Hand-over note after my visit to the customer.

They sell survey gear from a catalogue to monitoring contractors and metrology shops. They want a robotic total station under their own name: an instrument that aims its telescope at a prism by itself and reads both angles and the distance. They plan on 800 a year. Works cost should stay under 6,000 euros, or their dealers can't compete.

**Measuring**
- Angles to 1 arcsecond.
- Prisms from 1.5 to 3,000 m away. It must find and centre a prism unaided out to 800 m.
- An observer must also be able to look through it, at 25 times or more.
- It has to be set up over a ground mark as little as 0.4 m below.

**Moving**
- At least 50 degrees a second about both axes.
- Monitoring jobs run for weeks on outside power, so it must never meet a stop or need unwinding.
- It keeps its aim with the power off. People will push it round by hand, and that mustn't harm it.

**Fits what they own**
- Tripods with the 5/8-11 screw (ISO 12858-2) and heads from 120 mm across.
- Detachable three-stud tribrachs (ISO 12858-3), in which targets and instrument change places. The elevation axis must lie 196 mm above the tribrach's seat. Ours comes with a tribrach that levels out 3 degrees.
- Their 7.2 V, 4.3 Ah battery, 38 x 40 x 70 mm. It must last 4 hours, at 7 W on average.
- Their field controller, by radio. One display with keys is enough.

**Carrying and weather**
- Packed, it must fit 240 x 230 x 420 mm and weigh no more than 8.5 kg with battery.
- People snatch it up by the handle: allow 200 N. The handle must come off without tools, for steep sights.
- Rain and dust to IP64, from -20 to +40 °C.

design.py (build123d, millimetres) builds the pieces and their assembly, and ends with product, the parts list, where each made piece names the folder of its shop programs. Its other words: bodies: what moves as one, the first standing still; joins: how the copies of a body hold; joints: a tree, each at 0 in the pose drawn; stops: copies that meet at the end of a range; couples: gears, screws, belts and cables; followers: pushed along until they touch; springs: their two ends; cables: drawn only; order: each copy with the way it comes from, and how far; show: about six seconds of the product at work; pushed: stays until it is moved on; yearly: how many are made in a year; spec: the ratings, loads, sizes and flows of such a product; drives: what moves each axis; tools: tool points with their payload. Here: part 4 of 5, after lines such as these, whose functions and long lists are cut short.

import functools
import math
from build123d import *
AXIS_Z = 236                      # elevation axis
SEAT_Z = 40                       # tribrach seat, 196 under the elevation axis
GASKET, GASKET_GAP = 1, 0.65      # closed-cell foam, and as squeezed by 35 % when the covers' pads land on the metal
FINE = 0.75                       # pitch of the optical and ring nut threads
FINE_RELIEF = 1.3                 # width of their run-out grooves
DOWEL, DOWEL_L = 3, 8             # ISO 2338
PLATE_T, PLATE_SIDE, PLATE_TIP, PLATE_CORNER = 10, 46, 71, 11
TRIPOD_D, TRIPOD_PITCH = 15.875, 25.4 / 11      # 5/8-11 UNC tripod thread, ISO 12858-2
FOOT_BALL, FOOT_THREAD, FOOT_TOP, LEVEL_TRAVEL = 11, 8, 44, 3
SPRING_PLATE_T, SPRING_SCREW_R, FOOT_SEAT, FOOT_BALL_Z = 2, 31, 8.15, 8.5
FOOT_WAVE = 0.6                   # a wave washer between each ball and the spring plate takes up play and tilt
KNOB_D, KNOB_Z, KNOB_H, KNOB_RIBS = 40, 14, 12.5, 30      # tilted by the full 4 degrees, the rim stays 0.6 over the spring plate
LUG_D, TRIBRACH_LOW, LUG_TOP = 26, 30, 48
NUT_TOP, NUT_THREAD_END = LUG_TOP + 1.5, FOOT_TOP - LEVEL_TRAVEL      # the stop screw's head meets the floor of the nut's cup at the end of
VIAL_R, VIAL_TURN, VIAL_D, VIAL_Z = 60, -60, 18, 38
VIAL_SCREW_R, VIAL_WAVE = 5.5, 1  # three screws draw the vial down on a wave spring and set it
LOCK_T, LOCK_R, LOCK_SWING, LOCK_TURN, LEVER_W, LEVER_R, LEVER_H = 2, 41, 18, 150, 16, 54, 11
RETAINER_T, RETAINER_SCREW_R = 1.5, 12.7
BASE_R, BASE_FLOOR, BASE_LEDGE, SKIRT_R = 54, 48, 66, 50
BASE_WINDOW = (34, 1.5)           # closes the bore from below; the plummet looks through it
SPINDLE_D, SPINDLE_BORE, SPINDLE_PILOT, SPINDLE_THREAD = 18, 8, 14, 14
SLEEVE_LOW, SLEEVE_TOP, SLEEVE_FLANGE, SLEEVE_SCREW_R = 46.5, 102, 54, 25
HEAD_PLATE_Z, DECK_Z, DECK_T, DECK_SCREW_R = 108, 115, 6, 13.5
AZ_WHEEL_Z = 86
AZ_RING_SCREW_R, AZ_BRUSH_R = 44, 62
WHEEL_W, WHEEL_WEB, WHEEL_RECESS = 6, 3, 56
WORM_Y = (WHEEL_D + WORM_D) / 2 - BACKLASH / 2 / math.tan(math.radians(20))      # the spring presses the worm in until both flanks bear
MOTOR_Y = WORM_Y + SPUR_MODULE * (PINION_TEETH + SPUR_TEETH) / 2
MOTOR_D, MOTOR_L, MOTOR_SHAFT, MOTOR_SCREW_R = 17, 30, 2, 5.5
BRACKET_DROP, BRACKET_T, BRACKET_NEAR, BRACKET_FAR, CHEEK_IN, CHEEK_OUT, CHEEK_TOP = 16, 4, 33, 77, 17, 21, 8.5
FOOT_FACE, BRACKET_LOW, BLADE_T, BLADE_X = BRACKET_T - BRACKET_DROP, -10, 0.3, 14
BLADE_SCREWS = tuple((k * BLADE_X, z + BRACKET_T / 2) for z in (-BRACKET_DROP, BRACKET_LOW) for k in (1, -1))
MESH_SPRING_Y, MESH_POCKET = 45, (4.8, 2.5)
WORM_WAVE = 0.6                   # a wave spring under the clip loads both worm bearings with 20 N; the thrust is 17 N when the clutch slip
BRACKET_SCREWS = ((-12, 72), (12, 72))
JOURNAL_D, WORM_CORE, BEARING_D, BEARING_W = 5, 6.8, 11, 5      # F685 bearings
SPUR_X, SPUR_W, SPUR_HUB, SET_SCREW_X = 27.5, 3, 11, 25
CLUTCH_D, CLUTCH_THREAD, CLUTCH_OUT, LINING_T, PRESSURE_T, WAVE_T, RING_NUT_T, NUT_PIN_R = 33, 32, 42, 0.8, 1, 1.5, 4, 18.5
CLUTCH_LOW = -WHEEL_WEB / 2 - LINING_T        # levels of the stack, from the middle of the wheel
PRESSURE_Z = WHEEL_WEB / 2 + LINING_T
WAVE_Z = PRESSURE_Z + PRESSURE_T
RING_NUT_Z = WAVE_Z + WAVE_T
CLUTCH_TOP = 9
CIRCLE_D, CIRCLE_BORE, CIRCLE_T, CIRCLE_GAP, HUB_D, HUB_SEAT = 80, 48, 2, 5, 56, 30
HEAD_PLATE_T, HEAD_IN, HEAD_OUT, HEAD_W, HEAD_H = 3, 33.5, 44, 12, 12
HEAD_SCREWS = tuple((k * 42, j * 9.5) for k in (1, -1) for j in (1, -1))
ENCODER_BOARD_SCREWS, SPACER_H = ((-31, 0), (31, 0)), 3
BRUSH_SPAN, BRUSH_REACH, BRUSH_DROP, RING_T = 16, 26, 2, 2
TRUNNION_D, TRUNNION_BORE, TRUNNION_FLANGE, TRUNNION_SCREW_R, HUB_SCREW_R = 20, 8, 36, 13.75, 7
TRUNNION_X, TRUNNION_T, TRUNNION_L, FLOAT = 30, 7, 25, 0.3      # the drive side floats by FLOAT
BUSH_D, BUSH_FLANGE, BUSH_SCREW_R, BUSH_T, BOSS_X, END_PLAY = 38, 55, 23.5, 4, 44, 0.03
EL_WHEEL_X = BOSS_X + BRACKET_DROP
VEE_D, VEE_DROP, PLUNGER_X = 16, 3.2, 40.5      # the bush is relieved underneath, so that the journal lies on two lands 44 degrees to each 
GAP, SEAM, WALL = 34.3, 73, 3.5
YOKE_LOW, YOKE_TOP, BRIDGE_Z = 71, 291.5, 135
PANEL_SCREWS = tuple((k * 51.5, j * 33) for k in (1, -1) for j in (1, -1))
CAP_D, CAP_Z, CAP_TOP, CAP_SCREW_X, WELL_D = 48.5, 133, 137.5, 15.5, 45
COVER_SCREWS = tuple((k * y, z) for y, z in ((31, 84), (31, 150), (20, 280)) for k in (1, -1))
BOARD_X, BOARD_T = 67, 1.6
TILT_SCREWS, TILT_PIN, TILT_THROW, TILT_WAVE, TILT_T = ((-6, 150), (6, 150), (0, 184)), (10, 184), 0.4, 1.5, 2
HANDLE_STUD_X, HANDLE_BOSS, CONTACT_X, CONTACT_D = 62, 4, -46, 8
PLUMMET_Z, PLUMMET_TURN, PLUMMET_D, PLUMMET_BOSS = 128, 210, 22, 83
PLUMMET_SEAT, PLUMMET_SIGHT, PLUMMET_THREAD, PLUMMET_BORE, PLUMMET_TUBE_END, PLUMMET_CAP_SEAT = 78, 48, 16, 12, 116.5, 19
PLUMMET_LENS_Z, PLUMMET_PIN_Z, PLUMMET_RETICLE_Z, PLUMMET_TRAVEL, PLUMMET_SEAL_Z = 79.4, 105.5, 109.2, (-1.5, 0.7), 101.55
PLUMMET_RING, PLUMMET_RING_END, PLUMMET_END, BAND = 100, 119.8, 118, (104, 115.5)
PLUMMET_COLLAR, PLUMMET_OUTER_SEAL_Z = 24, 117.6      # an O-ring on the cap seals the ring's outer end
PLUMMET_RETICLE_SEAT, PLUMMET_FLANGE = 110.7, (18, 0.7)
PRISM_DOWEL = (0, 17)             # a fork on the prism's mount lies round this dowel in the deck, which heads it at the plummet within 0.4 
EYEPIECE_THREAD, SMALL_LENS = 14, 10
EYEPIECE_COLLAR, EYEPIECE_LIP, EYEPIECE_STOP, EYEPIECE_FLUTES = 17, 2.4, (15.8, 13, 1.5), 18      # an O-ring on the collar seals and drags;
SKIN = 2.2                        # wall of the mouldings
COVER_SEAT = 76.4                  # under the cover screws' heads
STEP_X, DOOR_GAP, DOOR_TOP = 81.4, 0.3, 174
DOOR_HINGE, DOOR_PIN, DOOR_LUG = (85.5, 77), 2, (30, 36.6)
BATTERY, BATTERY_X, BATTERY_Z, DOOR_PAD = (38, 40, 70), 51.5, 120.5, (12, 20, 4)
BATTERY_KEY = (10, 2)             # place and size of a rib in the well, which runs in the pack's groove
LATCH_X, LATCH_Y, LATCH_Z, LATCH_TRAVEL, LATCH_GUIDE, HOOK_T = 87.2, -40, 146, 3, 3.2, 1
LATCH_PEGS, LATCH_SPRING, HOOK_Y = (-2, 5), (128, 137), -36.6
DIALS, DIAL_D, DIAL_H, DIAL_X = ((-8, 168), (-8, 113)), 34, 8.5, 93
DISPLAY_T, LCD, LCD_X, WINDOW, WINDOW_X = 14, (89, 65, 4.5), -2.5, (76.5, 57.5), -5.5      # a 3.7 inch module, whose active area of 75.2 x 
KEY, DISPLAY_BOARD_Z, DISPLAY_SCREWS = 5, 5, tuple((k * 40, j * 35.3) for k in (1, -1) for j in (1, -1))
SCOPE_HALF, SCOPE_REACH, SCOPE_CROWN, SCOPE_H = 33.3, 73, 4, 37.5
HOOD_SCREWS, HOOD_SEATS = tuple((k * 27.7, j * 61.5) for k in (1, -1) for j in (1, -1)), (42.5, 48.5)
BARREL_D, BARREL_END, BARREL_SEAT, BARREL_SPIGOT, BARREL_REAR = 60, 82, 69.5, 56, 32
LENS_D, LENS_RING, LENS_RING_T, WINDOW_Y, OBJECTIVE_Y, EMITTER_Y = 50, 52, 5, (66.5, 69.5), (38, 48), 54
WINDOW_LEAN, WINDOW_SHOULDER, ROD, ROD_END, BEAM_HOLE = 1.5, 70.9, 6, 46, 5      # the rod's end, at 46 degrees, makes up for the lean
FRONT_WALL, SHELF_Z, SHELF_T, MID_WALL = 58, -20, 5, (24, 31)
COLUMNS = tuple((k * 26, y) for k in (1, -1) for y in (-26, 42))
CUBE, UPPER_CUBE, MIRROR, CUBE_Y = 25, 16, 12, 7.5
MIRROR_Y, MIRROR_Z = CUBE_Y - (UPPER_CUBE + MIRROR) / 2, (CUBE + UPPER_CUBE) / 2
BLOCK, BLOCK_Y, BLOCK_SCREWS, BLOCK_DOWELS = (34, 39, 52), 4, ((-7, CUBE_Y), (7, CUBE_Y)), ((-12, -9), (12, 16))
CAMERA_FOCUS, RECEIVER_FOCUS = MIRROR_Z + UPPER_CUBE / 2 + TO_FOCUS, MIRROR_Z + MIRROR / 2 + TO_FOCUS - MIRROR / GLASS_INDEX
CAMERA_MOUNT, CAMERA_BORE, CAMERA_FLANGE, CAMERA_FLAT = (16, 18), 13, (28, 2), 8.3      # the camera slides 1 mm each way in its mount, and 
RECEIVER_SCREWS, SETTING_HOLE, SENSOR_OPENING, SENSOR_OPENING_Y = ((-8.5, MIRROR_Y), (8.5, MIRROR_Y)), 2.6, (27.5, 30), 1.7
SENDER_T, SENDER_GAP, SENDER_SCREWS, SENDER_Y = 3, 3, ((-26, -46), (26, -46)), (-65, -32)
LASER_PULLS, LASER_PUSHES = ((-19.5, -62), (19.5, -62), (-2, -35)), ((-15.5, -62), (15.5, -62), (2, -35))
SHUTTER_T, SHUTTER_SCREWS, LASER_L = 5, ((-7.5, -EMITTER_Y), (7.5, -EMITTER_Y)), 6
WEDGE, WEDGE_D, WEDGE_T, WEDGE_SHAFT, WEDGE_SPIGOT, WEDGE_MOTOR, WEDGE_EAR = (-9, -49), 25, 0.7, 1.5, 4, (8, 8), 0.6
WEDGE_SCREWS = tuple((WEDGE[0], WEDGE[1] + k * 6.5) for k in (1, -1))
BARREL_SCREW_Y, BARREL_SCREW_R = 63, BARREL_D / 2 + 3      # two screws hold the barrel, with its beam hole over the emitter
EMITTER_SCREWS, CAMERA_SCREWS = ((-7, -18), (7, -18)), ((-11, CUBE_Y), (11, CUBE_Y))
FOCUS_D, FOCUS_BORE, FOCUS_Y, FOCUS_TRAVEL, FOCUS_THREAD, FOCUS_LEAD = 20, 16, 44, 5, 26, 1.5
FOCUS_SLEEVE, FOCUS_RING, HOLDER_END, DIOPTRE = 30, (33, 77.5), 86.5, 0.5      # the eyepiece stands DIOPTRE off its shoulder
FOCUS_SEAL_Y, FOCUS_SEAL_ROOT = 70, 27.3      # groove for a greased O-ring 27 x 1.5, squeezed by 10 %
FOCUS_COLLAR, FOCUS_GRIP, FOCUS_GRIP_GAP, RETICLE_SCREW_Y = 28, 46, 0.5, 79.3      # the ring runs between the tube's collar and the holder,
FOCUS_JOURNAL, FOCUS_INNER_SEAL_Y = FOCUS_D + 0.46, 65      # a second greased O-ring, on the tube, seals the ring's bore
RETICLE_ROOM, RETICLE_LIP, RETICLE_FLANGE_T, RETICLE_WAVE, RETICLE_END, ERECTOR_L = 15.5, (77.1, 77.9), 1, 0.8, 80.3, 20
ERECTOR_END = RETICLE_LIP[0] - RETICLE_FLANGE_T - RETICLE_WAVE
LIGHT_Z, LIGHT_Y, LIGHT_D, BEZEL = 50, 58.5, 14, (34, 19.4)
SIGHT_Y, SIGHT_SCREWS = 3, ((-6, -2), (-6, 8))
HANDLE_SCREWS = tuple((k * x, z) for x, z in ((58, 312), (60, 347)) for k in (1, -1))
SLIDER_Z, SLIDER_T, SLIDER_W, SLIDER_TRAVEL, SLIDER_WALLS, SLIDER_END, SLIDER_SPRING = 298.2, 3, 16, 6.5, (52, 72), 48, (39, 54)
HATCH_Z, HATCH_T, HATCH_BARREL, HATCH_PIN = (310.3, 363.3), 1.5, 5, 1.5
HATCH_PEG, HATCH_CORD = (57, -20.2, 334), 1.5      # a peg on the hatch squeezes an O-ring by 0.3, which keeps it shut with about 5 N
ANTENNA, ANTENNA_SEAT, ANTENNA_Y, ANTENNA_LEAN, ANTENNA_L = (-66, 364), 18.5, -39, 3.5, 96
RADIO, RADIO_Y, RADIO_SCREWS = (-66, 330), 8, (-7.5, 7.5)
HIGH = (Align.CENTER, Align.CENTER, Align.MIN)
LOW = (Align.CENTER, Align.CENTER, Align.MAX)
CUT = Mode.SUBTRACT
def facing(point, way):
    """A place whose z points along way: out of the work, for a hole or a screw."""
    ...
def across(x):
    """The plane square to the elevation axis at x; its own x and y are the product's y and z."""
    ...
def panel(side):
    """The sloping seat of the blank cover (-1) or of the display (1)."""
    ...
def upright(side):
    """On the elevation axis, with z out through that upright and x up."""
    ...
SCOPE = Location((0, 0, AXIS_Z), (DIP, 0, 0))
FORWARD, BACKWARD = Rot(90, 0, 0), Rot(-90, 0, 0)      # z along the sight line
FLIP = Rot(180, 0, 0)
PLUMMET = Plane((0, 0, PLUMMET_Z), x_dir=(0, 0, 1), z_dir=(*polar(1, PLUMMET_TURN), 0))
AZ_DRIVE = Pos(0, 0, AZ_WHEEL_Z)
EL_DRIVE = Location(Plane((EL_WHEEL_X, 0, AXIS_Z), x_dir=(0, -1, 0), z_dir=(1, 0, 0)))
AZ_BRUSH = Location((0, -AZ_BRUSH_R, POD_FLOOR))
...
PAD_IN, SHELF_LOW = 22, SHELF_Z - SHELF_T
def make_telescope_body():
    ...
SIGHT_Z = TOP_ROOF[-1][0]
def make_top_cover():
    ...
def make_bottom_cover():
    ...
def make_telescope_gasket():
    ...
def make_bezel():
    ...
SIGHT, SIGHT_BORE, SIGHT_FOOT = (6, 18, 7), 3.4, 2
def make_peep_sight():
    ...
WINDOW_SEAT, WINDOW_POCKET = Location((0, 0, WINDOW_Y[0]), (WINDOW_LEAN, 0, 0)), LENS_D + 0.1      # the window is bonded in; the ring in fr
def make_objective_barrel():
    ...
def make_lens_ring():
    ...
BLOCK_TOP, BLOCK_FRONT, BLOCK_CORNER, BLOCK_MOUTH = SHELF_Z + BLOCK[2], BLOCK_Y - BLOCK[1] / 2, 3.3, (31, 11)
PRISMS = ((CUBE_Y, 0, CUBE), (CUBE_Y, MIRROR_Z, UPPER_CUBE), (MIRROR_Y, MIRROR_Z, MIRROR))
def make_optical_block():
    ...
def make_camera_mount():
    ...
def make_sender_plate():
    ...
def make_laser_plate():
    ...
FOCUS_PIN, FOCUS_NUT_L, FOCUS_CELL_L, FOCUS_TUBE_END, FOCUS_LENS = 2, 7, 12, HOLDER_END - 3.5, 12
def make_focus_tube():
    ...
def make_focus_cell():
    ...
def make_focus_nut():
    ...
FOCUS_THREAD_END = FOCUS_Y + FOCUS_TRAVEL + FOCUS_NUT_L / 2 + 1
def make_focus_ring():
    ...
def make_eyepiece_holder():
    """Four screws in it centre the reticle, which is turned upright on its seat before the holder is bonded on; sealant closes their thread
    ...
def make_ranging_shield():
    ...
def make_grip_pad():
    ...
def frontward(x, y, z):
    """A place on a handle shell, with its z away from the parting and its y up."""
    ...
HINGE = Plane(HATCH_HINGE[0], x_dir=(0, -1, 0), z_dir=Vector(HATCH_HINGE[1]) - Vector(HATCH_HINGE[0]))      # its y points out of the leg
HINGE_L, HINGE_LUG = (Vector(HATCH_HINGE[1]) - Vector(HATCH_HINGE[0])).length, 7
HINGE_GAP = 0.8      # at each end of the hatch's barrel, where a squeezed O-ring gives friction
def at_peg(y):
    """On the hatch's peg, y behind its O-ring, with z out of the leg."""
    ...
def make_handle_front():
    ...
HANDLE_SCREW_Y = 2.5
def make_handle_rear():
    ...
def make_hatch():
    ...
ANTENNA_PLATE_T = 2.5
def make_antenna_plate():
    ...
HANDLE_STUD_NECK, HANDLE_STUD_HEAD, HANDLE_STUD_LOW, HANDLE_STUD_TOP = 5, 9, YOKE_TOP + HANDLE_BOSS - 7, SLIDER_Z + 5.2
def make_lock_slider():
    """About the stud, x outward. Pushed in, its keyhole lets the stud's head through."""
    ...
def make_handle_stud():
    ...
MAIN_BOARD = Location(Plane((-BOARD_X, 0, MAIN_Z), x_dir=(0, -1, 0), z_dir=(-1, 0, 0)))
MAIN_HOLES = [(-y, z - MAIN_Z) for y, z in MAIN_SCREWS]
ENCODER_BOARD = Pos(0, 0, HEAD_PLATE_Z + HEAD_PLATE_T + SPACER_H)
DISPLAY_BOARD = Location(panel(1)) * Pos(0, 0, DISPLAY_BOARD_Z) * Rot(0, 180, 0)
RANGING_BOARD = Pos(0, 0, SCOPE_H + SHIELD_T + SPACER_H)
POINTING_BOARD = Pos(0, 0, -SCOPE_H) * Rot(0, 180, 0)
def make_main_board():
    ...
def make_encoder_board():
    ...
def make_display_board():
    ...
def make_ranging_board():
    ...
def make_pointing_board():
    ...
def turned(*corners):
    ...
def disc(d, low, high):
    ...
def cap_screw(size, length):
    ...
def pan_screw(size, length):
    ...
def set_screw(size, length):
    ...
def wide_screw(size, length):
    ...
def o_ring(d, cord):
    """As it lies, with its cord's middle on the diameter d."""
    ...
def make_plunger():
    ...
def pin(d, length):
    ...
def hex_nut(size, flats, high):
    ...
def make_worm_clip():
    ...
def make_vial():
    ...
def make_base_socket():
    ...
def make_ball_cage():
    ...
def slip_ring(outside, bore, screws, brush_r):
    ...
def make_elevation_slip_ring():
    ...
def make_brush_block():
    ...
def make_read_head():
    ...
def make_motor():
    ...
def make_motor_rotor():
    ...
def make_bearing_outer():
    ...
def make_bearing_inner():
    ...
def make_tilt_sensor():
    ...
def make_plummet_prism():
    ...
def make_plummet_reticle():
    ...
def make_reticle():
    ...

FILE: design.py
def lens(d, edge, front, back):
    """A lens with an edge from z = 0 up, and faces that bulge by back and front."""
    with BuildPart() as glass:
        with BuildSketch(Plane.XZ):
            with BuildLine():
                for z, bulge in ((0, -back), (edge, front)):
                    TangentArc((0, z + bulge), (d / 2, z), tangent=(1, 0)) if bulge else Line((0, z), (d / 2, z))
                Line((0, -back), (0, edge + front))
                Line((d / 2, 0), (d / 2, edge))
            make_face()
        revolve()
    return glass.part


def make_objective():
    with BuildPart() as glass:
        add(lens(LENS_D - 3.5, OBJECTIVE_Y[1] - OBJECTIVE_Y[0], 2, 0))
        Cylinder(LENS_D / 2, OBJECTIVE_Y[1] - OBJECTIVE_Y[0], align=HIGH)
    return glass.part


def make_beam_prism():
    """Both beams enter its underside, and the mirrored end turns them forward through the window."""
    reach, slope, half = EMITTER_Y - WINDOW_Y[0], ROD / 2 / math.tan(math.radians(ROD_END)), ROD / 2
    with BuildPart() as prism:
        with BuildSketch(Plane.YZ):
            Polygon((-half, 0), (half, 0), (half, reach + slope), (-half, reach - slope), align=None)
        extrude(amount=half, both=True)
    return prism.part


def make_camera():
    """About the middle of its sensor, which looks toward -z."""
    barrel, head = CAMERA_BORE - 0.04, CAMERA_MOUNT[0]
    return turned((10, -7), (barrel, -7, 0.3), (barrel, -0.5), (head, -0.5), (head, 4.5), (0, 4.5), (0, 0), (10, 0))


def make_shutter():
    """Carries the laser. Its mirror blade sends the beam into the reference fibre, or lets it pass."""
    with BuildPart() as shutter:
        with Locations((0, -EMITTER_Y)):
            Box(21, 12, SHUTTER_T, align=HIGH)
            Cylinder(BEAM_HOLE / 2, SHUTTER_T, align=HIGH, mode=CUT)
            with Locations((0, 0, SHUTTER_T)):
                Cylinder(2.82, 2.5, align=LOW, mode=CUT)
        with Locations(*SHUTTER_SCREWS):
            Cylinder(1.1, SHUTTER_T, align=HIGH, mode=CUT)
    return shutter.part


def make_wedge_motor():
    (d, length), bore = WEDGE_MOTOR, WEDGE_SHAFT + 0.04
    with BuildPart() as motor:
        Box(5, 17.5, WEDGE_EAR, align=LOW)
        add(turned((0, -length), (d, -length, 0.3), (d, 0), (WEDGE_SPIGOT, 0), (WEDGE_SPIGOT, 1), (0, 1)))
        revolve(half_section((0, 1 - length), (4.2, 1 - length), (4.2, -1), (bore, -1), (bore, 1), (0, 1)), mode=CUT)
        with Locations(*[(0, y - WEDGE[1]) for _, y in WEDGE_SCREWS]):
            Cylinder(1.1, 2, mode=CUT)
    return motor.part


def make_wedge_rotor():
    low, end = 1.05 - WEDGE_MOTOR[1], SENDER_T + SENDER_GAP - 0.8
    return turned((0, low), (4, low), (4, -1.05), (WEDGE_SHAFT, -1.05), (WEDGE_SHAFT, end), (0, end))


def make_grey_wedge():
    low, bore = SENDER_T + (SENDER_GAP - WEDGE_T) / 2, WEDGE_SHAFT + 0.03
    return turned((bore, low - 2), (3.4, low - 2), (3.4, low), (WEDGE_D, low), (WEDGE_D, low + WEDGE_T), (bore, low + WEDGE_T))


RECEIVER_H = 18


def make_receiver():
    with BuildPart() as receiver:
        add([disc(10, 0, RECEIVER_H), block((-11.5, 11.5), (-3.5, 3.5), (0, 1.2))])
        Cylinder(3.75, RECEIVER_FOCUS - BLOCK_TOP, align=HIGH, mode=CUT)
        with Locations(*[(x, 0) for x, _ in RECEIVER_SCREWS]):
            Cylinder(SETTING_HOLE / 2, 6, mode=CUT)
    return receiver.part


def make_emitter():
    with BuildPart() as emitter:
        add([block((-10, 10), (-22, -14), (-3.5, 0)), block((-4.3, 4.3), (-EMITTER_Y - 4, -14), (-11, -3.5))])
        with Locations(*EMITTER_SCREWS):
            Cylinder(1.4, 8, mode=CUT)
        with Locations((0, -EMITTER_Y)):      # the ranging beam's way through its prism
            Cylinder(BEAM_HOLE / 2, 30, mode=CUT)
    return emitter.part


def make_battery():
    with BuildPart() as battery:
        with BuildSketch():
            RectangleRounded(BATTERY[1], BATTERY[2], 3)
        extrude(amount=BATTERY[0])
        chamfer(battery.edges().group_by(Axis.Z)[0], 1.5)
        with Locations((BATTERY_KEY[0], -BATTERY[2] / 2)):
            Box(BATTERY_KEY[1] + 1.4, 2 * BATTERY_KEY[1] + 0.8, BATTERY[0], align=HIGH, mode=CUT)
    return battery.part


def make_battery_contacts():
    with BuildPart() as contacts:
        Box(*CONTACT_BLOCK, SKIN, align=LOW)
        with Locations((0, 0, -SKIN)):
            Box(CONTACT_BLOCK[0] + 6, CONTACT_BLOCK[1] + 6, 2, align=LOW)
    return contacts.part


def make_jog_encoder():
    with BuildPart() as encoder:
        Box(12, 12, 6.5, align=LOW)
        Cylinder(3.5, SKIN + 2.8, align=HIGH)
        with Locations((0, 0, -4)):
            Cylinder(DIAL_SHAFT / 2 + 0.02, 12, align=HIGH, mode=CUT)
    return encoder.part


def make_jog_shaft():
    with BuildPart() as shaft:
        add(disc(DIAL_SHAFT, -4, SKIN + 0.5 + DIAL_HUB[0] - 0.2))
        extrude(d_shaft(DIAL_SHAFT), SKIN + 0.5 + DIAL_HUB[1])
    return shaft.part


def make_radio():
    with BuildPart() as radio:
        add([block((-10.5, 10.5), (-10.5, 10.5), (0, 1.5)), block((-4.8, 4.8), (-9.5, 9.5), (1.5, 4))])
        with Locations(*[(x, 0) for x in RADIO_SCREWS]):
            Cylinder(1.2, 6, mode=CUT)
    return radio.part


ANTENNA_SOCKET_Y, ANTENNA_FLANGE = ANTENNA_SEAT + ANTENNA_PLATE_T + 1, 3


def make_antenna_socket():
    return turned((0, -10), (6, -10), (6, 0), (10, 0), (10, ANTENNA_FLANGE, 0.6), (5.04, ANTENNA_FLANGE), (5.04, ANTENNA_FLANGE + 6), (0, ANTENNA_FLANGE + 6))


def make_antenna():
    """About the swivel, which points along z; the whip hangs toward -y."""
    reach, top = -ANTENNA_Y - ANTENNA_SOCKET_Y, 8.3
    with BuildPart() as antenna:
        tip = top - ANTENNA_L
        add(Pos(0, 0, reach) * BACKWARD * turned((0, top), (10, top, 0.6), (10, top - 22), (9.4, top - 24), (8.2, tip + 14), (7.6, tip + 13.7), (8.2, tip + 13.4), (8.2, tip + 9), (7.6, tip + 8.7), (8.1, tip + 8.4), (8, tip, 2.2), (0, tip)))
        revolve(half_section((5, ANTENNA_FLANGE), (9, ANTENNA_FLANGE, 0.5), (9, reach), (0, reach), (0, ANTENNA_FLANGE + 6.2), (5, ANTENNA_FLANGE + 6.2)))
    return antenna.part


# coil springs: wire, outside diameter, active coils, free length, fitted length
LATCH_COIL = (0.35, 2.9, 11, 12.8, LATCH_SPRING[1] - LATCH_SPRING[0])
SLIDER_COIL = (0.45, 4, 12, 18, SLIDER_SPRING[1] - SLIDER_SPRING[0])
MESH_COIL = (0.5, 4.5, 5, 11, BRACKET_LOW - FOOT_FACE + 2 * MESH_POCKET[1])


def make_latch_spring():
    return washer(LATCH_COIL[1], LATCH_COIL[1] - 2 * LATCH_COIL[0], LATCH_COIL[4])


def make_mesh_spring():
    return washer(MESH_COIL[1], MESH_COIL[1] - 2 * MESH_COIL[0], MESH_COIL[4])


def make_slider_spring():
    return washer(SLIDER_COIL[1], SLIDER_COIL[1] - 2 * SLIDER_COIL[0], SLIDER_COIL[4])


# ---------------------------------------------------------------- where the copies go
DRIVES, BRUSHES, SIDES = (AZ_DRIVE, EL_DRIVE), (AZ_BRUSH, EL_BRUSH), (-1, 1)
ALONG_X = Rot(0, 90, 0)
WORMS = [drive * Pos(0, WORM_Y) * ALONG_X for drive in DRIVES]
MOTORS = [drive * Pos(CHEEK_IN, MOTOR_Y) * ALONG_X for drive in DRIVES]
BEARINGS = [worm * turn * Pos(0, 0, CHEEK_IN) for worm in WORMS for turn in (Pos(), FLIP)]
ENCODERS = (Pos(0, 0, HEAD_PLATE_Z) * FLIP, upright(-1) * Pos(0, 0, EL_HEAD_X))      # on the head plates, z toward the glass
TRUNNIONS = [SCOPE * scope_side(side) for side in SIDES]
LEFT_HUB, RIGHT_HUB = (SCOPE * Pos(0, 0, -AXIS_Z) * upright(side) for side in SIDES)
FRONT, BACK, SIGHT_PLACE = SCOPE * FORWARD, SCOPE * BACKWARD, SCOPE * Pos(0, SIGHT_Y, SIGHT_Z)
UPSIDE_DOWN = Rot(0, 180, 0)
PLUMMET_PLACE, PLUMMET_EYEPIECE, MAIN_EYEPIECE = Location(PLUMMET), Location(PLUMMET) * Pos(0, 0, PLUMMET_END), BACK * Pos(0, 0, HOLDER_END + DIOPTRE)
PANELS = [Location(panel(side)) for side in SIDES]
JOGS = [outward(-1, DIAL_X - SKIN, y, z) for y, z in DIALS]
LATCHES = [Location((LATCH_X, -side * LATCH_Y, LATCH_Z), (0, 0, 90 + 90 * side)) * FORWARD for side in SIDES]
HOOKS = [(LATCH_X, -side * (HOOK_Y + HOOK_T / 2)) for side in SIDES]
SLIDERS = [Location((side * HANDLE_STUD_X, 0, SLIDER_Z), (0, 0, 90 - 90 * side)) for side in SIDES]
SWIVEL = frontward(ANTENNA[0], -ANTENNA_SOCKET_Y, ANTENNA[1])
RADIO_PLACE = frontward(RADIO[0], RADIO_Y, RADIO[1])
LAMP = FRONT * Pos(0, LIGHT_Z, LIGHT_Y)
SENDER, RECEIVER = SCOPE * UPSIDE_DOWN * Pos(0, 0, SCOPE_H), SCOPE * Pos(0, MIRROR_Y, BLOCK_TOP)
SHUTTER, WEDGE_PLACE = SENDER * Pos(0, 0, 2 * SENDER_T + SENDER_GAP), SENDER * Pos(*WEDGE)
EYEPIECES = (PLUMMET_EYEPIECE, MAIN_EYEPIECE)
BLADES = [drive * Pos(0, BRACKET_NEAR) * FORWARD for drive in DRIVES]
MESH_SPRINGS = [drive * Pos(0, MESH_SPRING_Y, FOOT_FACE - MESH_POCKET[1]) for drive in DRIVES]
RETICLE_SCREWS, PLUMMET_RETICLE_SCREWS = radial(13.5, RETICLE_SCREW_Y, 4, 45), radial(10.5, PLUMMET_RETICLE_Z, 4, 45)

if __name__ == "__main__":
    foot_screw, foot_knob, foot_nut, base_stud = make_foot_screw(), make_foot_knob(), make_foot_nut(), make_base_stud()
    wheel, worm, spur, pinion, bracket = make_worm_wheel(), make_worm(), make_spur_gear(), make_pinion(), make_drive_bracket()
    lining, pressure_washer, clutch_nut, wave_spring = make_clutch_lining(), make_pressure_washer(), make_clutch_nut(), washer(CLUTCH_OUT - 1, CLUTCH_D + 0.3, WAVE_T)
    motor, rotor, bearing_outer, bearing_inner, worm_clip = make_motor(), make_motor_rotor(), make_bearing_outer(), make_bearing_inner(), make_worm_clip()
    head_plate, read_head, glass_circle, brush = make_head_plate(), make_read_head(), washer(CIRCLE_D, CIRCLE_BORE, CIRCLE_T), make_brush_block()
    drive_foot, drive_blade, mesh_spring, worm_spring = make_drive_foot(), make_drive_blade(), make_mesh_spring(), washer(WORM_CORE, JOURNAL_D + 0.1, WORM_WAVE)
    trunnion, bush, plunger, spacer, tilt_spring = make_trunnion(), make_trunnion_bush(), make_plunger(), washer(5, 2.7, SPACER_H), washer(7, 3.2, TILT_WAVE)
    eyepiece_stop, eyepiece_seal, stop_screw, dowel = make_eyepiece_stop(), o_ring(EYEPIECE_COLLAR - SEAL_GROOVE[1], 1), wide_screw(4, 6), pin(DOWEL, DOWEL_L)
    eyepiece, eyepiece_lens, lens_ring, foot_wave = make_eyepiece(), lens(SMALL_LENS, 7, 0, 0.8), make_lens_ring(), washer(FOOT_BALL, FOOT_SEAT + 0.15, FOOT_WAVE)
    cubes = [SCOPE * Pos(0, y, z) * block(*[(-size / 2, size / 2)] * 3) for y, z, size in PRISMS]
    dial, jog_encoder, jog_shaft, jog_nut = make_jog_dial(), make_jog_encoder(), make_jog_shaft(), hex_nut(7, 10, 2)
    panel_gasket, scope_gasket, grip_pad = make_panel_gasket(), make_telescope_gasket(), make_grip_pad()
    slider, slider_spring, handle_stud, plate_screw = make_lock_slider(), make_slider_spring(), make_handle_stud(), wide_screw(5, 8)
    door_pin, hatch_pin, hatch_ring = pin(DOOR_PIN, 10), pin(HATCH_PIN, 14), o_ring(HATCH_PIN + 1, 1)
    latch, latch_hook, latch_spring = make_latch(), make_latch_hook(), make_latch_spring()
    assembly = Compound(children=[
        Location() * make_base_plate(),  # Base plate-1
        Pos(0, 0, PLATE_T) * make_spring_plate(),  # Spring plate-1
        *[Pos(x, y, PLATE_T + SPRING_PLATE_T) * plate_screw for x, y in SPRING_SCREWS],  # Spring plate screw
        *[Pos(x, y) * foot_screw for x, y in FEET],  # Foot screw
        *[Pos(x, y, PLATE_T - FOOT_WAVE) * foot_wave for x, y in FEET],  # Foot spring
        *[Pos(x, y, KNOB_Z) * foot_knob for x, y in FEET],  # Foot knob
        *[place * foot_nut for place in FOOT_PLACES],  # Foot nut
        *[Pos(x, y, FOOT_TOP) * stop_screw for x, y in FEET],  # Foot stop screw
        *[place * Pos(0, 0, (FOOT_THREAD - LUG_D) / 2 + 8) * set_screw(3, 8) for place in DRAG_HOLES],  # Drag screw
        Location() * make_tribrach_body(),  # Tribrach body-1
        VIAL * Pos(0, 0, VIAL_Z + VIAL_WAVE) * make_vial(),  # Round vial-1
        VIAL * Pos(0, 0, VIAL_Z) * washer(VIAL_D - 0.5, 14, VIAL_WAVE),  # Vial spring-1
        *[VIAL * Pos(x, y, TRIBRACH_LOW) * FLIP * pan_screw(2, 12) for x, y in VIAL_SCREWS],  # Vial screw
        Location((0, 0, LOCK_Z), (0, 0, LOCK_TURN)) * make_lock_ring(),  # Lock ring-1
        Pos(0, 0, RETAINER_Z - RETAINER_T) * make_lock_retainer(),  # Lock retainer-1
        *[Pos(x, y, RETAINER_Z - RETAINER_T) * FLIP * cap_screw(3, 6) for x, y in RETAINER_SCREWS],  # Retainer screw

        Location() * make_base(),  # Base-1
        *[Pos(x, y) * base_stud for x, y in STUDS],  # Base stud
        SOCKET * make_base_socket(),  # Base socket-1
        BASE_KEY * dowel,  # Base key-1
        Pos(0, 0, BASE_WINDOW_TOP) * disc(BASE_WINDOW[0], -BASE_WINDOW[1], 0),  # Base window-1
        Pos(0, 0, BASE_LEDGE) * slip_ring(94, 62, AZ_RING_SCREWS, AZ_BRUSH_R),  # Azimuth slip ring-1
        RIGHT_HUB * Pos(0, 0, CLUTCH_HUB_END) * make_elevation_slip_ring(),  # Elevation slip ring-1
        *[place * Pos(0, 0, RING_T) * pan_screw(2, 6) for place in (*[p for p, _, _ in BASE_TAPS], *[RIGHT_HUB * p for p, _, _ in CLUTCH_HUB_TAPS])],  # Slip ring screw
        *[place * brush for place in BRUSHES],  # Brush block
        *[place * Pos(x, y, 4) * pan_screw(2.5, 8) for place in BRUSHES for x, y in BRUSH_SCREWS],  # Brush screw
        Location() * make_sleeve(),  # Sleeve-1
        *[Pos(x, y, SLEEVE_SCREW_Z) * FLIP * cap_screw(4, 10) for x, y in SLEEVE_SCREWS],  # Sleeve screw
        Pos(0, 0, SLEEVE_TOP) * make_ball_cage(),  # Thrust balls-1
        Location() * make_spindle(),  # Spindle-1
        Pos(0, 0, SPINDLE_NECK - SPINDLE_NUT_T) * make_spindle_nut(),  # Spindle nut-1
        *[Pos(x, y, DECK_Z + DECK_T) * cap_screw(4, 10) for x, y in DECK_SCREWS],  # Deck screw

        *[drive * wheel for drive in DRIVES],  # Worm wheel
        *[drive * Pos(0, 0, z) * lining for drive in DRIVES for z in (CLUTCH_LOW, WHEEL_WEB / 2)],  # Clutch lining
        *[drive * Pos(0, 0, PRESSURE_Z) * pressure_washer for drive in DRIVES],  # Pressure washer
        *[place * wave_spring for place in (*[drive * Pos(0, 0, WAVE_Z) for drive in DRIVES], Pos(0, 0, RETAINER_Z))],  # Wave spring
        *[drive * Pos(0, 0, RING_NUT_Z) * clutch_nut for drive in DRIVES],  # Clutch nut
        *[drive * facing((0, CLUTCH_THREAD / 2 + 3, RING_NUT_Z + RING_NUT_T / 2), (0, 1, 0)) * set_screw(2.5, 3) for drive in DRIVES],  # Nut lock screw
        *[drive * bracket for drive in DRIVES],  # Drive bracket
        *[drive * drive_foot for drive in DRIVES],  # Drive foot
        *[place * drive_blade for place in BLADES],  # Drive blade
        *[place * Pos(x, z, BLADE_T) * cap_screw(2, 4) for place in BLADES for x, z in BLADE_SCREWS],  # Blade screw
        *[place * mesh_spring for place in MESH_SPRINGS],  # Mesh spring
        *[drive * Pos(x, y, FOOT_FACE) * cap_screw(3, 8) for drive in DRIVES for x, y in BRACKET_SCREWS],  # Bracket screw
        *[place * worm for place in WORMS],  # Worm
        *[place * bearing_outer for place in BEARINGS],  # Worm bearing
        *[place * bearing_inner for place in BEARINGS],  # Worm bearing inner ring
        *[place * Pos(0, 0, -CHEEK_IN - BEARING_W - WORM_WAVE) * worm_spring for place in WORMS],  # Worm spring
        *[place * Pos(0, 0, CLIP_Z) * worm_clip for place in WORMS],  # Worm clip
        *[place * Rot(0, 0, 90) * spur for place in WORMS],  # Spur gear
        *[place * facing((FLAT_DEPTH - JOURNAL_D / 2 - 3, 0, SET_SCREW_X), (-1, 0, 0)) * set_screw(2.5, 3) for place in WORMS],  # Gear set screw
        *[place * motor for place in MOTORS],  # Motor
        *[place * rotor for place in MOTORS],  # Motor rotor
        *[place * Pos(0, k * MOTOR_SCREW_R, CHEEK_OUT - CHEEK_IN) * pan_screw(2, 6) for place in MOTORS for k in (1, -1)],  # Motor screw
        *[place * Location((0, 0, PINION_X - CHEEK_IN), (0, 0, 90)) * pinion for place in MOTORS],  # Pinion
        *[place * facing((-SHAFT_FLAT - 2, 0, PINION_SCREW_X - CHEEK_IN), (-1, 0, 0)) * set_screw(2, 2) for place in MOTORS],  # Pinion screw

        Location() * make_azimuth_hub(),  # Azimuth hub-1
        HUB_LOCK * Pos(0, 0, -1.02) * set_screw(2, 4),  # Hub lock screw-1
        LEFT_HUB * make_elevation_hub(),  # Elevation hub-1
        *[place * Pos(0, 0, CIRCLE_GAP) * glass_circle for place in ENCODERS],  # Glass circle
        *[place * Pos(0, 0, -HEAD_PLATE_T) * head_plate for place in ENCODERS],  # Head plate
        *[place * Rot(0, 0, a) * read_head for place in ENCODERS for a in (0, 180)],  # Read head
        *[place * Pos(x, y, 3) * cap_screw(2, 6) for place in ENCODERS for x, y in HEAD_SCREWS],  # Head screw
        *[Pos(x, y, HEAD_PLATE_Z + HEAD_PLATE_T) * cap_screw(3, 6) for x, y in BUSH_SCREWS],  # Head plate screw
        ENCODER_BOARD * make_encoder_board(),  # Encoder board-1
        *[place * Pos(x, y, -SPACER_H) * spacer for place, spots in ((ENCODER_BOARD, ENCODER_BOARD_SCREWS), (SCOPE * RANGING_BOARD, COLUMNS)) for x, y in spots],  # Board spacer
        *[ENCODER_BOARD * Pos(x, y, BOARD_T) * pan_screw(2, 8) for x, y in ENCODER_BOARD_SCREWS],  # Encoder board screw

        Location() * make_yoke(),  # Yoke-1

        Location() * make_cap(),  # Cap-1
        Pos(0, 0, CAP_Z) * make_cap_gasket(),  # Cap gasket-1
        *[Pos(x, y, CAP_SCREW_Z) * cap_screw(2.5, 6) for x, y in CAP_SCREWS],  # Cap screw
        *[place * trunnion for place in TRUNNIONS],  # Trunnion
        *[place * Pos(x, y, TRUNNION_SCREW_Z) * cap_screw(3, 10) for place in TRUNNIONS for x, y in TRUNNION_SCREWS],  # Trunnion screw
        *[upright(side) * bush for side in SIDES],  # Trunnion bush
        *[upright(-1) * Pos(x, y, EL_HEAD_X) * cap_screw(3, 12) for x, y in BUSH_SCREWS],  # Left bush screw
        *[upright(1) * Pos(x, y, BOSS_X + BUSH_T) * cap_screw(3, 8) for x, y in BUSH_SCREWS],  # Right bush screw
        *[upright(side) * radial(TRUNNION_JOURNAL / 2, PLUNGER_X)[0] * plunger for side in SIDES],  # Trunnion plunger
        RIGHT_HUB * make_clutch_hub(),  # Clutch hub-1
        TRUNNIONS[1] * Pos(0, 0, TRUNNION_L + HUB_WALL - 37) * washer(TRUNNION_BORE - 0.1, 7, 37),  # Cable sleeve-1
        *[place * Pos(x, y, TRUNNION_L + HUB_WALL) * cap_screw(2.5, 10) for place in TRUNNIONS for x, y in HUB_SCREWS],  # Hub screw
        TILT_BRACKET * make_tilt_bracket(),  # Tilt bracket-1
        TILT_BRACKET * Pos(0, 0, TILT_T) * make_tilt_sensor(),  # Tilt sensor-1
        *[outward(-1, BOSS_X, y, z) * tilt_spring for y, z in TILT_SCREWS],  # Tilt spring
        *[TILT_BRACKET * Pos(x, y) * FLIP * pan_screw(2.5, 6) for x, y in TILT_SENSOR_SCREWS],  # Tilt sensor screw
        *[TILT_BRACKET * Pos(-y, z, TILT_T) * cap_screw(3, 8) for y, z in TILT_SCREWS],  # Tilt bracket screw
        outward(-1, BOSS_X, *TILT_PIN) * Pos(0, TILT_THROW) * make_tilt_eccentric(),  # Tilt eccentric-1
        MAIN_BOARD * make_main_board(),  # Main board-1
        *[MAIN_BOARD * Pos(x, y, BOARD_T) * pan_screw(2.5, 6) for x, y in MAIN_HOLES],  # Main board screw

        Rot(0, 0, PLUMMET_TURN) * make_plummet_prism(),  # Plummet prism-1
        Pos(*PRISM_DOWEL, DECK_Z) * pin(DOWEL, 10),  # Prism dowel-1
        PLUMMET_PLACE * make_plummet_tube(),  # Plummet tube-1
        PLUMMET_PLACE * make_plummet_cell(),  # Plummet cell-1
        PLUMMET_PLACE * Pos(0, 0, PLUMMET_LENS_Z - 1.5) * lens(SMALL_LENS, 3, 0, 0.6),  # Plummet lens-1
        PLUMMET_PLACE * Pos(4, 0, PLUMMET_PIN_Z) * ALONG_X * pin(FOCUS_PIN, 8),  # Plummet pin-1
        PLUMMET_PLACE * Pos(0, 0, PLUMMET_SEAL_Z) * o_ring(PLUMMET_D - SEAL_GROOVE[1], 1),  # Plummet seal-1
        PLUMMET_PLACE * make_plummet_ring(),  # Plummet ring-1
        PLUMMET_PLACE * make_plummet_band(),  # Plummet band-1
        PLUMMET_PLACE * make_plummet_reticle(),  # Plummet reticle-1
        PLUMMET_PLACE * Pos(0, 0, PLUMMET_RETICLE_END) * washer(PLUMMET_CAP_SEAT - 0.4, EYEPIECE_STOP[0] + 0.4, PLUMMET_CAP_START - PLUMMET_RETICLE_END),  # Plummet reticle spring-1
        *[PLUMMET_PLACE * place * set_screw(2, 5) for place in PLUMMET_RETICLE_SCREWS],  # Plummet reticle screw
        PLUMMET_PLACE * make_plummet_cap(),  # Plummet cap-1
        PLUMMET_PLACE * Pos(0, 0, PLUMMET_OUTER_SEAL_Z) * o_ring(PLUMMET_COLLAR - SEAL_GROOVE[1], 1),  # Plummet outer seal-1
        *[place * eyepiece for place in EYEPIECES],  # Eyepiece
        *[place * Pos(0, 0, -EYEPIECE_SHANK) * eyepiece_stop for place in EYEPIECES],  # Eyepiece stop
        *[place * Pos(0, 0, EYEPIECE_SEAL_Z) * eyepiece_seal for place in EYEPIECES],  # Eyepiece seal
        PLUMMET_EYEPIECE * Pos(0, 0, EYEPIECE_LENS_Z - 7) * eyepiece_lens,  # Plummet eye lens-1
        MAIN_EYEPIECE * Pos(0, 0, EYEPIECE_LENS_Z - 7) * eyepiece_lens,  # Eyepiece lens-1

        Location(across(-SEAM - GASKET)) * make_left_gasket(),  # Left gasket-1
        Location(across(SEAM)) * make_right_gasket(),  # Right gasket-1
        Location() * make_left_cover(),  # Left cover-1
        Location() * make_right_cover(),  # Right cover-1
        *[outward(side, COVER_SEAT, y, z) * cap_screw(3, 8) for side in SIDES for y, z in COVER_SCREWS],  # Cover screw
        *[place * jog_encoder for place in JOGS],  # Jog encoder
        *[place * jog_shaft for place in JOGS],  # Jog shaft
        *[place * Pos(0, 0, SKIN) * jog_nut for place in JOGS],  # Jog nut
        *[place * Pos(0, 0, SKIN + 0.5) * dial for place in JOGS],  # Jog dial
        outward(1, BATTERY_X, 0, BATTERY_Z) * make_battery(),  # Battery-1
        outward(1, BATTERY_X, 0, CONTACT_Z) * make_battery_contacts(),  # Battery contacts-1
        Location() * make_battery_door(),  # Battery door-1
        outward(1, STEP_X, 0, DOOR_RIB_Z) * make_door_gasket(),  # Door gasket-1
        outward(1, BATTERY_X + BATTERY[0] - 1.1, 0, BATTERY_Z) * make_door_pad(),  # Door pad-1
        *[facing((DOOR_HINGE[0], k * (DOOR_LUG[0] - 0.3), DOOR_HINGE[1]), (0, k, 0)) * door_pin for k in SIDES],  # Door pin
        *[place * latch for place in LATCHES],  # Latch
        *[frontward(x, y + HOOK_T / 2, LATCH_Z) * latch_hook for x, y in HOOKS],  # Latch hook
        *[Pos(x, y, LATCH_SPRING[0]) * latch_spring for x, y in HOOKS],  # Latch spring

        *[place * panel_gasket for place in PANELS],  # Panel gasket
        PANELS[0] * make_blank_cover(),  # Blank cover-1
        PANELS[1] * make_display_housing(),  # Display housing-1
        *[place * Pos(x, y, PANEL_SEAT) * cap_screw(2.5, 6) for place in PANELS for x, y in PANEL_SCREWS],  # Panel screw
        PANELS[1] * Pos(LCD_X, 0, DISPLAY_T - SKIN) * block((-LCD[0] / 2, LCD[0] / 2), (-LCD[1] / 2, LCD[1] / 2), (-LCD[2], 0)),  # Touch screen-1
        PANELS[1] * Pos(*LIGHT_SENSOR) * disc(2.9, DISPLAY_BOARD_Z + 1.2, DISPLAY_T),  # Light guide-1
        PANELS[1] * make_keypad(),  # Keypad-1
        DISPLAY_BOARD * make_display_board(),  # Display board-1
        *[DISPLAY_BOARD * Pos(x, y, BOARD_T) * pan_screw(2.2, 6.5) for x, y in DISPLAY_SCREWS],  # Display board screw

        SCOPE * make_telescope_body(),  # Telescope body-1
        *[SCOPE * turn * Pos(0, 0, SCOPE_H) * scope_gasket for turn in (Pos(), UPSIDE_DOWN)],  # Telescope gasket
        SCOPE * make_top_cover(),  # Top cover-1
        SCOPE * UPSIDE_DOWN * make_bottom_cover(),  # Bottom cover-1
        *[SCOPE * Pos(x, y, HOOD_SEATS[0]) * cap_screw(2.5, 10) for x, y in HOOD_SCREWS],  # Top cover screw
        *[SCOPE * UPSIDE_DOWN * Pos(x, y, HOOD_SEATS[1]) * cap_screw(2.5, 16) for x, y in HOOD_SCREWS],  # Bottom cover screw
        SCOPE * make_bezel(),  # Bezel-1
        LAMP * disc(LIGHT_D, -1.5, 0),  # Light window-1
        LAMP * disc(LIGHT_D, -20, -1.5),  # Target light-1
        SIGHT_PLACE * make_peep_sight(),  # Peep sight-1
        SIGHT_PLACE * Pos(0, 0, SIGHT[2] / 2 + 0.3) * block((-SIGHT_BORE / 2, SIGHT_BORE / 2), (0.5 - SIGHT[1] / 2, SIGHT[1] / 2 - 0.5), (-SIGHT_BORE / 2, SIGHT_BORE / 2)),  # Sight rod-1
        *[SCOPE * Pos(x, y, SIGHT_Z + SIGHT_FOOT + 0.15) * pan_screw(2.2, 6.5) for x, y in SIGHT_SCREWS],  # Sight screw
        FRONT * make_objective_barrel(),  # Objective barrel-1
        *[FRONT * place * cap_screw(3, 8) for place in radial(BARREL_SCREW_R, BARREL_SCREW_Y, 2, 90)],  # Barrel screw
        *[place * lens_ring for place in (FRONT * Pos(0, 0, WINDOW_SHOULDER - 0.6), FRONT * Pos(0, 0, OBJECTIVE_Y[0]) * FLIP)],  # Lens ring
        FRONT * WINDOW_SEAT * disc(LENS_D, 0, WINDOW_Y[1] - WINDOW_Y[0]),  # Front window-1
        FRONT * WINDOW_SEAT * make_beam_prism(),  # Beam prism-1
        FRONT * Pos(0, 0, OBJECTIVE_Y[0]) * make_objective(),  # Objective-1
        SCOPE * make_optical_block(),  # Optical block-1
        *[SCOPE * Pos(x, y, SHELF_LOW) * FLIP * cap_screw(3, 10) for x, y in BLOCK_SCREWS],  # Block screw
        *[SCOPE * Pos(x, y, SHELF_LOW) * dowel for x, y in BLOCK_DOWELS],  # Block dowel
        cubes[0],  # Dichroic prism-1
        cubes[1],  # Camera prism-1
        cubes[2],  # Mirror cube-1
        RECEIVER * make_receiver(),  # Receiver-1
        *[RECEIVER * Pos(x, 0, 1.2) * pan_screw(2, 4) for x, _ in RECEIVER_SCREWS],  # Receiver screw
        SCOPE * Pos(0, CUBE_Y, BLOCK_TOP) * make_camera_mount(),  # Camera mount-1
        SCOPE * Pos(0, CUBE_Y, CAMERA_FOCUS) * make_camera(),  # Pointing camera-1
        *[SCOPE * Pos(x, y, BLOCK_TOP + CAMERA_FLANGE[1]) * pan_screw(2, 5) for x, y in CAMERA_SCREWS],  # Camera screw
        SCOPE * Pos(0, 0, SHELF_LOW) * make_emitter(),  # Pointing emitter-1
        *[SCOPE * Pos(x, y, SHELF_LOW - 3.5) * FLIP * pan_screw(2.5, 8) for x, y in EMITTER_SCREWS],  # Emitter screw
        SENDER * make_sender_plate(),  # Sender plate-1
        *[SENDER * Pos(x, y, SENDER_T) * cap_screw(2.5, 8) for x, y in SENDER_SCREWS],  # Sender screw
        WEDGE_PLACE * make_wedge_motor(),  # Wedge motor-1
        WEDGE_PLACE * make_wedge_rotor(),  # Wedge rotor-1
        WEDGE_PLACE * make_grey_wedge(),  # Grey wedge-1
        *[SENDER * Pos(x, y, -WEDGE_EAR) * FLIP * pan_screw(2, 4) for x, y in WEDGE_SCREWS],  # Wedge motor screw
        SHUTTER * Pos(0, 0, -SENDER_T) * make_laser_plate(),  # Laser plate-1
        *[SHUTTER * Pos(x, y) * cap_screw(2, 10) for x, y in LASER_PULLS],  # Laser pull screw
        *[SHUTTER * Pos(x, y) * set_screw(2, 6) for x, y in LASER_PUSHES],  # Laser push screw
        SHUTTER * make_shutter(),  # Reference shutter-1
        *[SHUTTER * Pos(x, y, SHUTTER_T) * pan_screw(2, 8) for x, y in SHUTTER_SCREWS],  # Shutter screw
        SHUTTER * Pos(0, -EMITTER_Y, SHUTTER_T) * turned((0, -2.5), (5.6, -2.5), (5.6, 0), (7, 0), (7, LASER_L), (0, LASER_L)),  # Ranging laser-1
        BACK * make_focus_tube(),  # Focus tube-1
        BACK * Pos(0, 0, FOCUS_Y) * make_focus_cell(),  # Focus cell-1
        BACK * Pos(0, 0, FOCUS_Y - 5.5) * lens(FOCUS_LENS, 2.5, -0.4, -0.4),  # Focus lens-1
        BACK * Pos(0, 0, FOCUS_Y) * make_focus_nut(),  # Focus nut-1
        BACK * Pos(6, 0, FOCUS_Y) * ALONG_X * pin(FOCUS_PIN, 6),  # Focus pin-1
        BACK * make_focus_ring(),  # Focus ring-1
        BACK * Pos(0, 0, FOCUS_SEAL_Y) * o_ring((FOCUS_SLEEVE + FOCUS_SEAL_ROOT) / 2, 1.5),  # Focus seal-1
        BACK * Pos(0, 0, FOCUS_INNER_SEAL_Y) * o_ring(FOCUS_JOURNAL - SEAL_GROOVE[1], 1),  # Focus inner seal-1
        BACK * disc(FOCUS_BORE - 0.05, ERECTOR_END - ERECTOR_L, ERECTOR_END),  # Erecting prism-1
        BACK * Pos(0, 0, ERECTOR_END) * washer(RETICLE_ROOM - 0.3, 12.5, RETICLE_WAVE),  # Reticle spring-1
        BACK * make_reticle(),  # Reticle-1
        *[BACK * place * set_screw(2, 8) for place in RETICLE_SCREWS],  # Reticle screw
        BACK * make_eyepiece_holder(),  # Eyepiece holder-1
        SCOPE * Pos(0, 0, SCOPE_H) * make_ranging_shield(),  # Ranging shield-1
        SCOPE * RANGING_BOARD * make_ranging_board(),  # Ranging board-1
        *[SCOPE * RANGING_BOARD * Pos(x, y, BOARD_T) * pan_screw(2.5, 10) for x, y in COLUMNS],  # Ranging board screw
        SCOPE * POINTING_BOARD * make_pointing_board(),  # Pointing board-1
        *[SCOPE * POINTING_BOARD * Pos(x, y, BOARD_T) * pan_screw(2.5, 6) for x, y in COLUMNS],  # Pointing board screw

        *[Pos(side * HANDLE_STUD_X, 0) * handle_stud for side in SIDES],  # Handle stud
        Pos(CONTACT_X, 0, YOKE_TOP) * disc(CONTACT_D - 0.1, -WALL, 0),  # Handle contact pins-1
        Pos(CONTACT_X, 0, YOKE_TOP) * disc(CONTACT_D, 0, SKIN),  # Handle contact pad-1
        Location() * make_handle_front(),  # Handle front-1
        Location() * make_handle_rear(),  # Handle rear-1
        *[Rot(0, 0, a) * grip_pad for a in (0, 180)],  # Grip pad
        *[Pos(x, HANDLE_SCREW_Y, z) * BACKWARD * pan_screw(2.9, 13) for x, z in HANDLE_SCREWS],  # Handle screw
        *[place * slider for place in SLIDERS],  # Lock slider
        *[place * Pos(SLIDER_SPRING[0] - HANDLE_STUD_X, 0) * ALONG_X * slider_spring for place in SLIDERS],  # Slider spring
        Location() * make_hatch(),  # Hatch-1
        *[Location(HINGE.offset(s)) * hatch_pin for s in (0.3 - HINGE_LUG, HINGE_L + HINGE_LUG - 14.3)],  # Hatch pin
        *[Location(HINGE.offset(s)) * hatch_ring for s in (HINGE_GAP / 2, HINGE_L - HINGE_GAP / 2)],  # Hatch ring
        at_peg(0) * o_ring(2 + HATCH_CORD, HATCH_CORD),  # Hatch catch-1
        frontward(ANTENNA[0], -ANTENNA_SEAT, ANTENNA[1]) * make_antenna_plate(),  # Antenna plate-1
        SWIVEL * make_antenna_socket(),  # Antenna socket-1
        SWIVEL * Rot(0, 0, -ANTENNA_LEAN) * make_antenna(),  # Antenna-1
        frontward(ANTENNA[0], SKIN + 3.2 - ANTENNA_SEAT, ANTENNA[1]) * hex_nut(6, 10, 3.2),  # Antenna nut-1
        RADIO_PLACE * make_radio(),  # Radio-1
        *[RADIO_PLACE * Pos(x, 0, 1.5) * pan_screw(2.2, 6.5) for x in RADIO_SCREWS],  # Radio screw
    ])


# ---------------------------------------------------------------- the product
def xyz(place, x=0.0, y=0.0, z=0.0):
    return [round(v, 3) + 0.0 for v in (place * Pos(x, y, z)).position]


def way(place, x=0.0, y=0.0, z=1.0):
    return [round(v, 5) + 0.0 for v in (place * Pos(x, y, z)).position - place.position]


def each(name, first, last=None):
    """Copies 1 to first, or first to last."""
    return [f"{name}-{k}" for k in (range(first, last + 1) if last else range(1, first + 1))]


def one(*names, k=1):
    return [f"{name}-{k}" for name in names]


def thread(male, d, pitch, start, end):
    """Along z between two heights, or between two points."""
    return {"male": male, "d": d, "pitch": pitch, "from": start if isinstance(start, list) else [0, 0, start], "to": end if isinstance(end, list) else [0, 0, end]}


def made(name, material, finish, *threads, **more):
    return {name: {"folder": name.lower().replace(" ", "_"), "material": material, "finish": finish, **({"threads": list(threads)} if threads else {}), **more}}


def bought(name, what, finish=None, grams=None, *threads, **more):
    return {name: {"bought": what, **({"finish": finish} if finish else {}), **({"grams": grams} if grams else {}), **({"threads": list(threads)} if threads else {}), **more}}


def glass(name, what, grams, finish="clear"):
    return bought(name, what, finish, grams, material="glass")


def put(copies, come_from=None, travel=40, **more):
    return {"put": copies if isinstance(copies, list) else [copies], **({"from": list(come_from), "travel": travel} if come_from else {}), **more}


def group(name, *steps):
    return {"group": name, "steps": list(steps)}


def hinge(name, on, moves, place, **more):
    return {"name": name, "type": "hinge", "on": on, "moves": moves, "at": xyz(place), "axis": way(place), **more}


def fine_screw(name, on, moves, place, travel, **more):
    return {**hinge(name, on, moves, place, range=[360 * z / FINE for z in travel], **more), "type": "screw", "pitch": FINE}


def slide(name, on, moves, at, axis, travel, **more):
    return {"name": name, "type": "slide", "on": on, "moves": moves, "at": at, "axis": axis, "range": travel, **more}


CAST, BAR, STEEL, STAINLESS, SHEET, BRASS, BRONZE = "aluminium A356", "aluminium 6061-T6", "case-hardening steel 16MnCr5", "stainless steel 303", "stainless steel 304", "brass C360", "phosphor bronze"
PAINT, GREY, BLUE_GREY, BLACK, ANODISED, RUBBER = "#c6c8c5 paint", "#c6c8c5 plastic", "#a9bac4 plastic", "#1c1d20 plastic", "#141518 anodised", "black rubber"
SPRING_STEEL, LACQUERED = "stainless spring steel 301", "#141518 paint"
CLUTCH_THREAD_Z = WHEEL_SEAT_END + FINE_RELIEF
THREADS = {
    "Foot screw": [thread(True, FOOT_THREAD, FINE, TRIBRACH_LOW - LEVEL_TRAVEL - 1.5, FOOT_TOP)],
    "Foot nut": [thread(False, FOOT_THREAD, FINE, TRIBRACH_LOW, NUT_THREAD_END)],
    "Base plate": [thread(False, TRIPOD_D, TRIPOD_PITCH, 0, PLATE_T)],
    "Base": [thread(False, 6, 1, [x, y, SEAT_Z], [x, y, BASE_FLOOR]) for x, y in STUDS],
    "Base stud": [thread(True, 6, 1, SEAT_Z + 1.6, STUD_TOP)],
    "Sleeve": [thread(True, CLUTCH_THREAD, FINE, AZ_WHEEL_Z + CLUTCH_THREAD_Z, AZ_WHEEL_Z + CLUTCH_TOP)],
    "Clutch hub": [thread(True, CLUTCH_THREAD, FINE, EL_WHEEL_X + CLUTCH_THREAD_Z, CLUTCH_HUB_END)],
    "Clutch nut": [thread(False, CLUTCH_THREAD, FINE, 0, RING_NUT_T)],
    "Spindle": [thread(True, SPINDLE_THREAD, FINE, SPINDLE_NECK - SPINDLE_NUT_T, SPINDLE_NECK - FINE_RELIEF)],
    "Spindle nut": [thread(False, SPINDLE_THREAD, FINE, 0, SPINDLE_NUT_T)],
    "Yoke": [thread(False, PLUMMET_THREAD, FINE, xyz(PLUMMET_PLACE, z=PLUMMET_SEAT), xyz(PLUMMET_PLACE, z=PLUMMET_SEAT - 8)),
             *[thread(False, 6, 1, [x, 0, YOKE_TOP + HANDLE_BOSS], [x, 0, YOKE_TOP - WALL]) for x in (HANDLE_STUD_X, -HANDLE_STUD_X)]],
    "Handle stud": [thread(True, 6, 1, HANDLE_STUD_LOW, YOKE_TOP + HANDLE_BOSS - 1.6)],
    "Plummet tube": [thread(True, PLUMMET_THREAD, FINE, PLUMMET_SEAT - 7, PLUMMET_SEAT - FINE_RELIEF), thread(True, PLUMMET_D, FINE, PLUMMET_RETICLE_SEAT + FINE_RELIEF, PLUMMET_TUBE_END)],
    "Plummet ring": [thread(False, PLUMMET_D, FINE, PLUMMET_RING_THREAD, PLUMMET_RING_FLOOR)],
    "Plummet cap": [thread(False, EYEPIECE_THREAD, FINE, PLUMMET_CAP_START, PLUMMET_END - DIOPTRE)],
    "Eyepiece": [thread(True, EYEPIECE_THREAD, FINE, EYEPIECE_STEP, -FINE_RELIEF)],
    "Telescope body": [thread(False, FOCUS_D, FINE, [0, MID_WALL[1], 0], [0, MID_WALL[0], 0])],
    "Objective barrel": [thread(False, LENS_RING, FINE, WINDOW_SHOULDER + FINE_RELIEF, BARREL_END - 6), thread(False, LENS_RING, FINE, BARREL_REAR, OBJECTIVE_Y[0] - 1)],
    "Lens ring": [thread(True, LENS_RING, FINE, 0.6, LENS_RING_T)],
    "Focus tube": [thread(True, FOCUS_D, FINE, MID_WALL[0], MID_WALL[1] - FINE_RELIEF)],
    "Focus nut": [thread(True, FOCUS_THREAD, FOCUS_LEAD, -FOCUS_NUT_L / 2, FOCUS_NUT_L / 2)],
    "Focus ring": [thread(False, FOCUS_THREAD, FOCUS_LEAD, FOCUS_RING[0], FOCUS_THREAD_END)],
    "Eyepiece holder": [thread(False, EYEPIECE_THREAD, FINE, FOCUS_TUBE_END, HOLDER_END)],
}
MADE = {
    "Base plate": (CAST, PAINT), "Spring plate": (SPRING_STEEL, "#55585a steel"), "Foot screw": (STAINLESS, "stainless steel"), "Foot knob": ("PA6-GF30", BLACK),
    "Foot nut": (BRASS, "nickel"), "Tribrach body": (CAST, PAINT), "Lock ring": (SHEET, "stainless steel"), "Lock retainer": (SHEET, "stainless steel"),
    "Base": (BAR, PAINT), "Base stud": (STAINLESS, "stainless steel"), "Sleeve": (STEEL, "steel"), "Spindle": (STEEL, "steel"), "Spindle nut": (BRASS, "brass"),
    "Worm wheel": (BRONZE, "bronze"), "Clutch lining": ("phenolic laminate", "brown plastic"), "Pressure washer": (SHEET, "stainless steel"), "Clutch nut": (BRASS, "brass"),
    "Drive foot": (BRASS, "brass"), "Drive blade": (SPRING_STEEL, "stainless steel"), "Mesh spring": (SPRING_STEEL, "stainless steel"),
    "Drive bracket": (BRASS, "brass"), "Worm": (STEEL, "steel"), "Spur gear": (BRASS, "brass"), "Pinion": (STAINLESS, "stainless steel"),
    "Azimuth hub": (STAINLESS, "stainless steel"), "Elevation hub": (STAINLESS, "stainless steel"), "Head plate": (SHEET, "stainless steel"),

    "Yoke": (CAST, PAINT), "Cap": (BAR, PAINT), "Trunnion": (STEEL, "steel"), "Trunnion bush": (BRONZE, "bronze"), "Clutch hub": (STAINLESS, "stainless steel"),
    "Tilt bracket": (SHEET, "stainless steel"), "Plummet tube": (BAR, ANODISED), "Plummet ring": (BAR, ANODISED), "Plummet band": ("rubber EPDM", "#77726f rubber"), "Eyepiece": (BAR, ANODISED),
    "Plummet cell": (BRASS, LACQUERED), "Plummet cap": (BAR, ANODISED), "Eyepiece stop": (BRASS, "brass"),
    **{f"{name} gasket": ("foam", "black foam") for name in ("Left", "Right", "Panel", "Telescope", "Cap", "Door")},
    "Left cover": ("PC-ABS", GREY), "Right cover": ("PC-ABS", GREY), "Jog dial": ("PC-ABS", BLACK), "Battery door": ("PC-ABS", "#b4babd plastic"), "Door pad": ("foam", "black foam"),
    "Latch": ("PC-ABS", "#b4babd plastic"), "Latch hook": (SHEET, "stainless steel"), "Latch spring": (SPRING_STEEL, "stainless steel"),
    "Blank cover": ("PC-ABS", BLUE_GREY), "Display housing": ("PC-ABS", BLUE_GREY), "Keypad": ("silicone", "#d8dadc rubber"),
    "Telescope body": (CAST, PAINT), "Top cover": ("PC", GREY), "Bottom cover": ("PC", GREY), "Bezel": ("PC-ABS", "#2c2e36 plastic"), "Peep sight": ("PC-ABS", BLACK),
    "Objective barrel": (BRASS, LACQUERED), "Lens ring": (BAR, ANODISED), "Optical block": (BRASS, LACQUERED), "Focus tube": (BRASS, "brass"), "Focus cell": (BAR, ANODISED),
    "Focus nut": (BRONZE, "bronze"), "Focus ring": (BAR, ANODISED), "Eyepiece holder": (BAR, ANODISED), "Ranging shield": (SHEET, "stainless steel"),
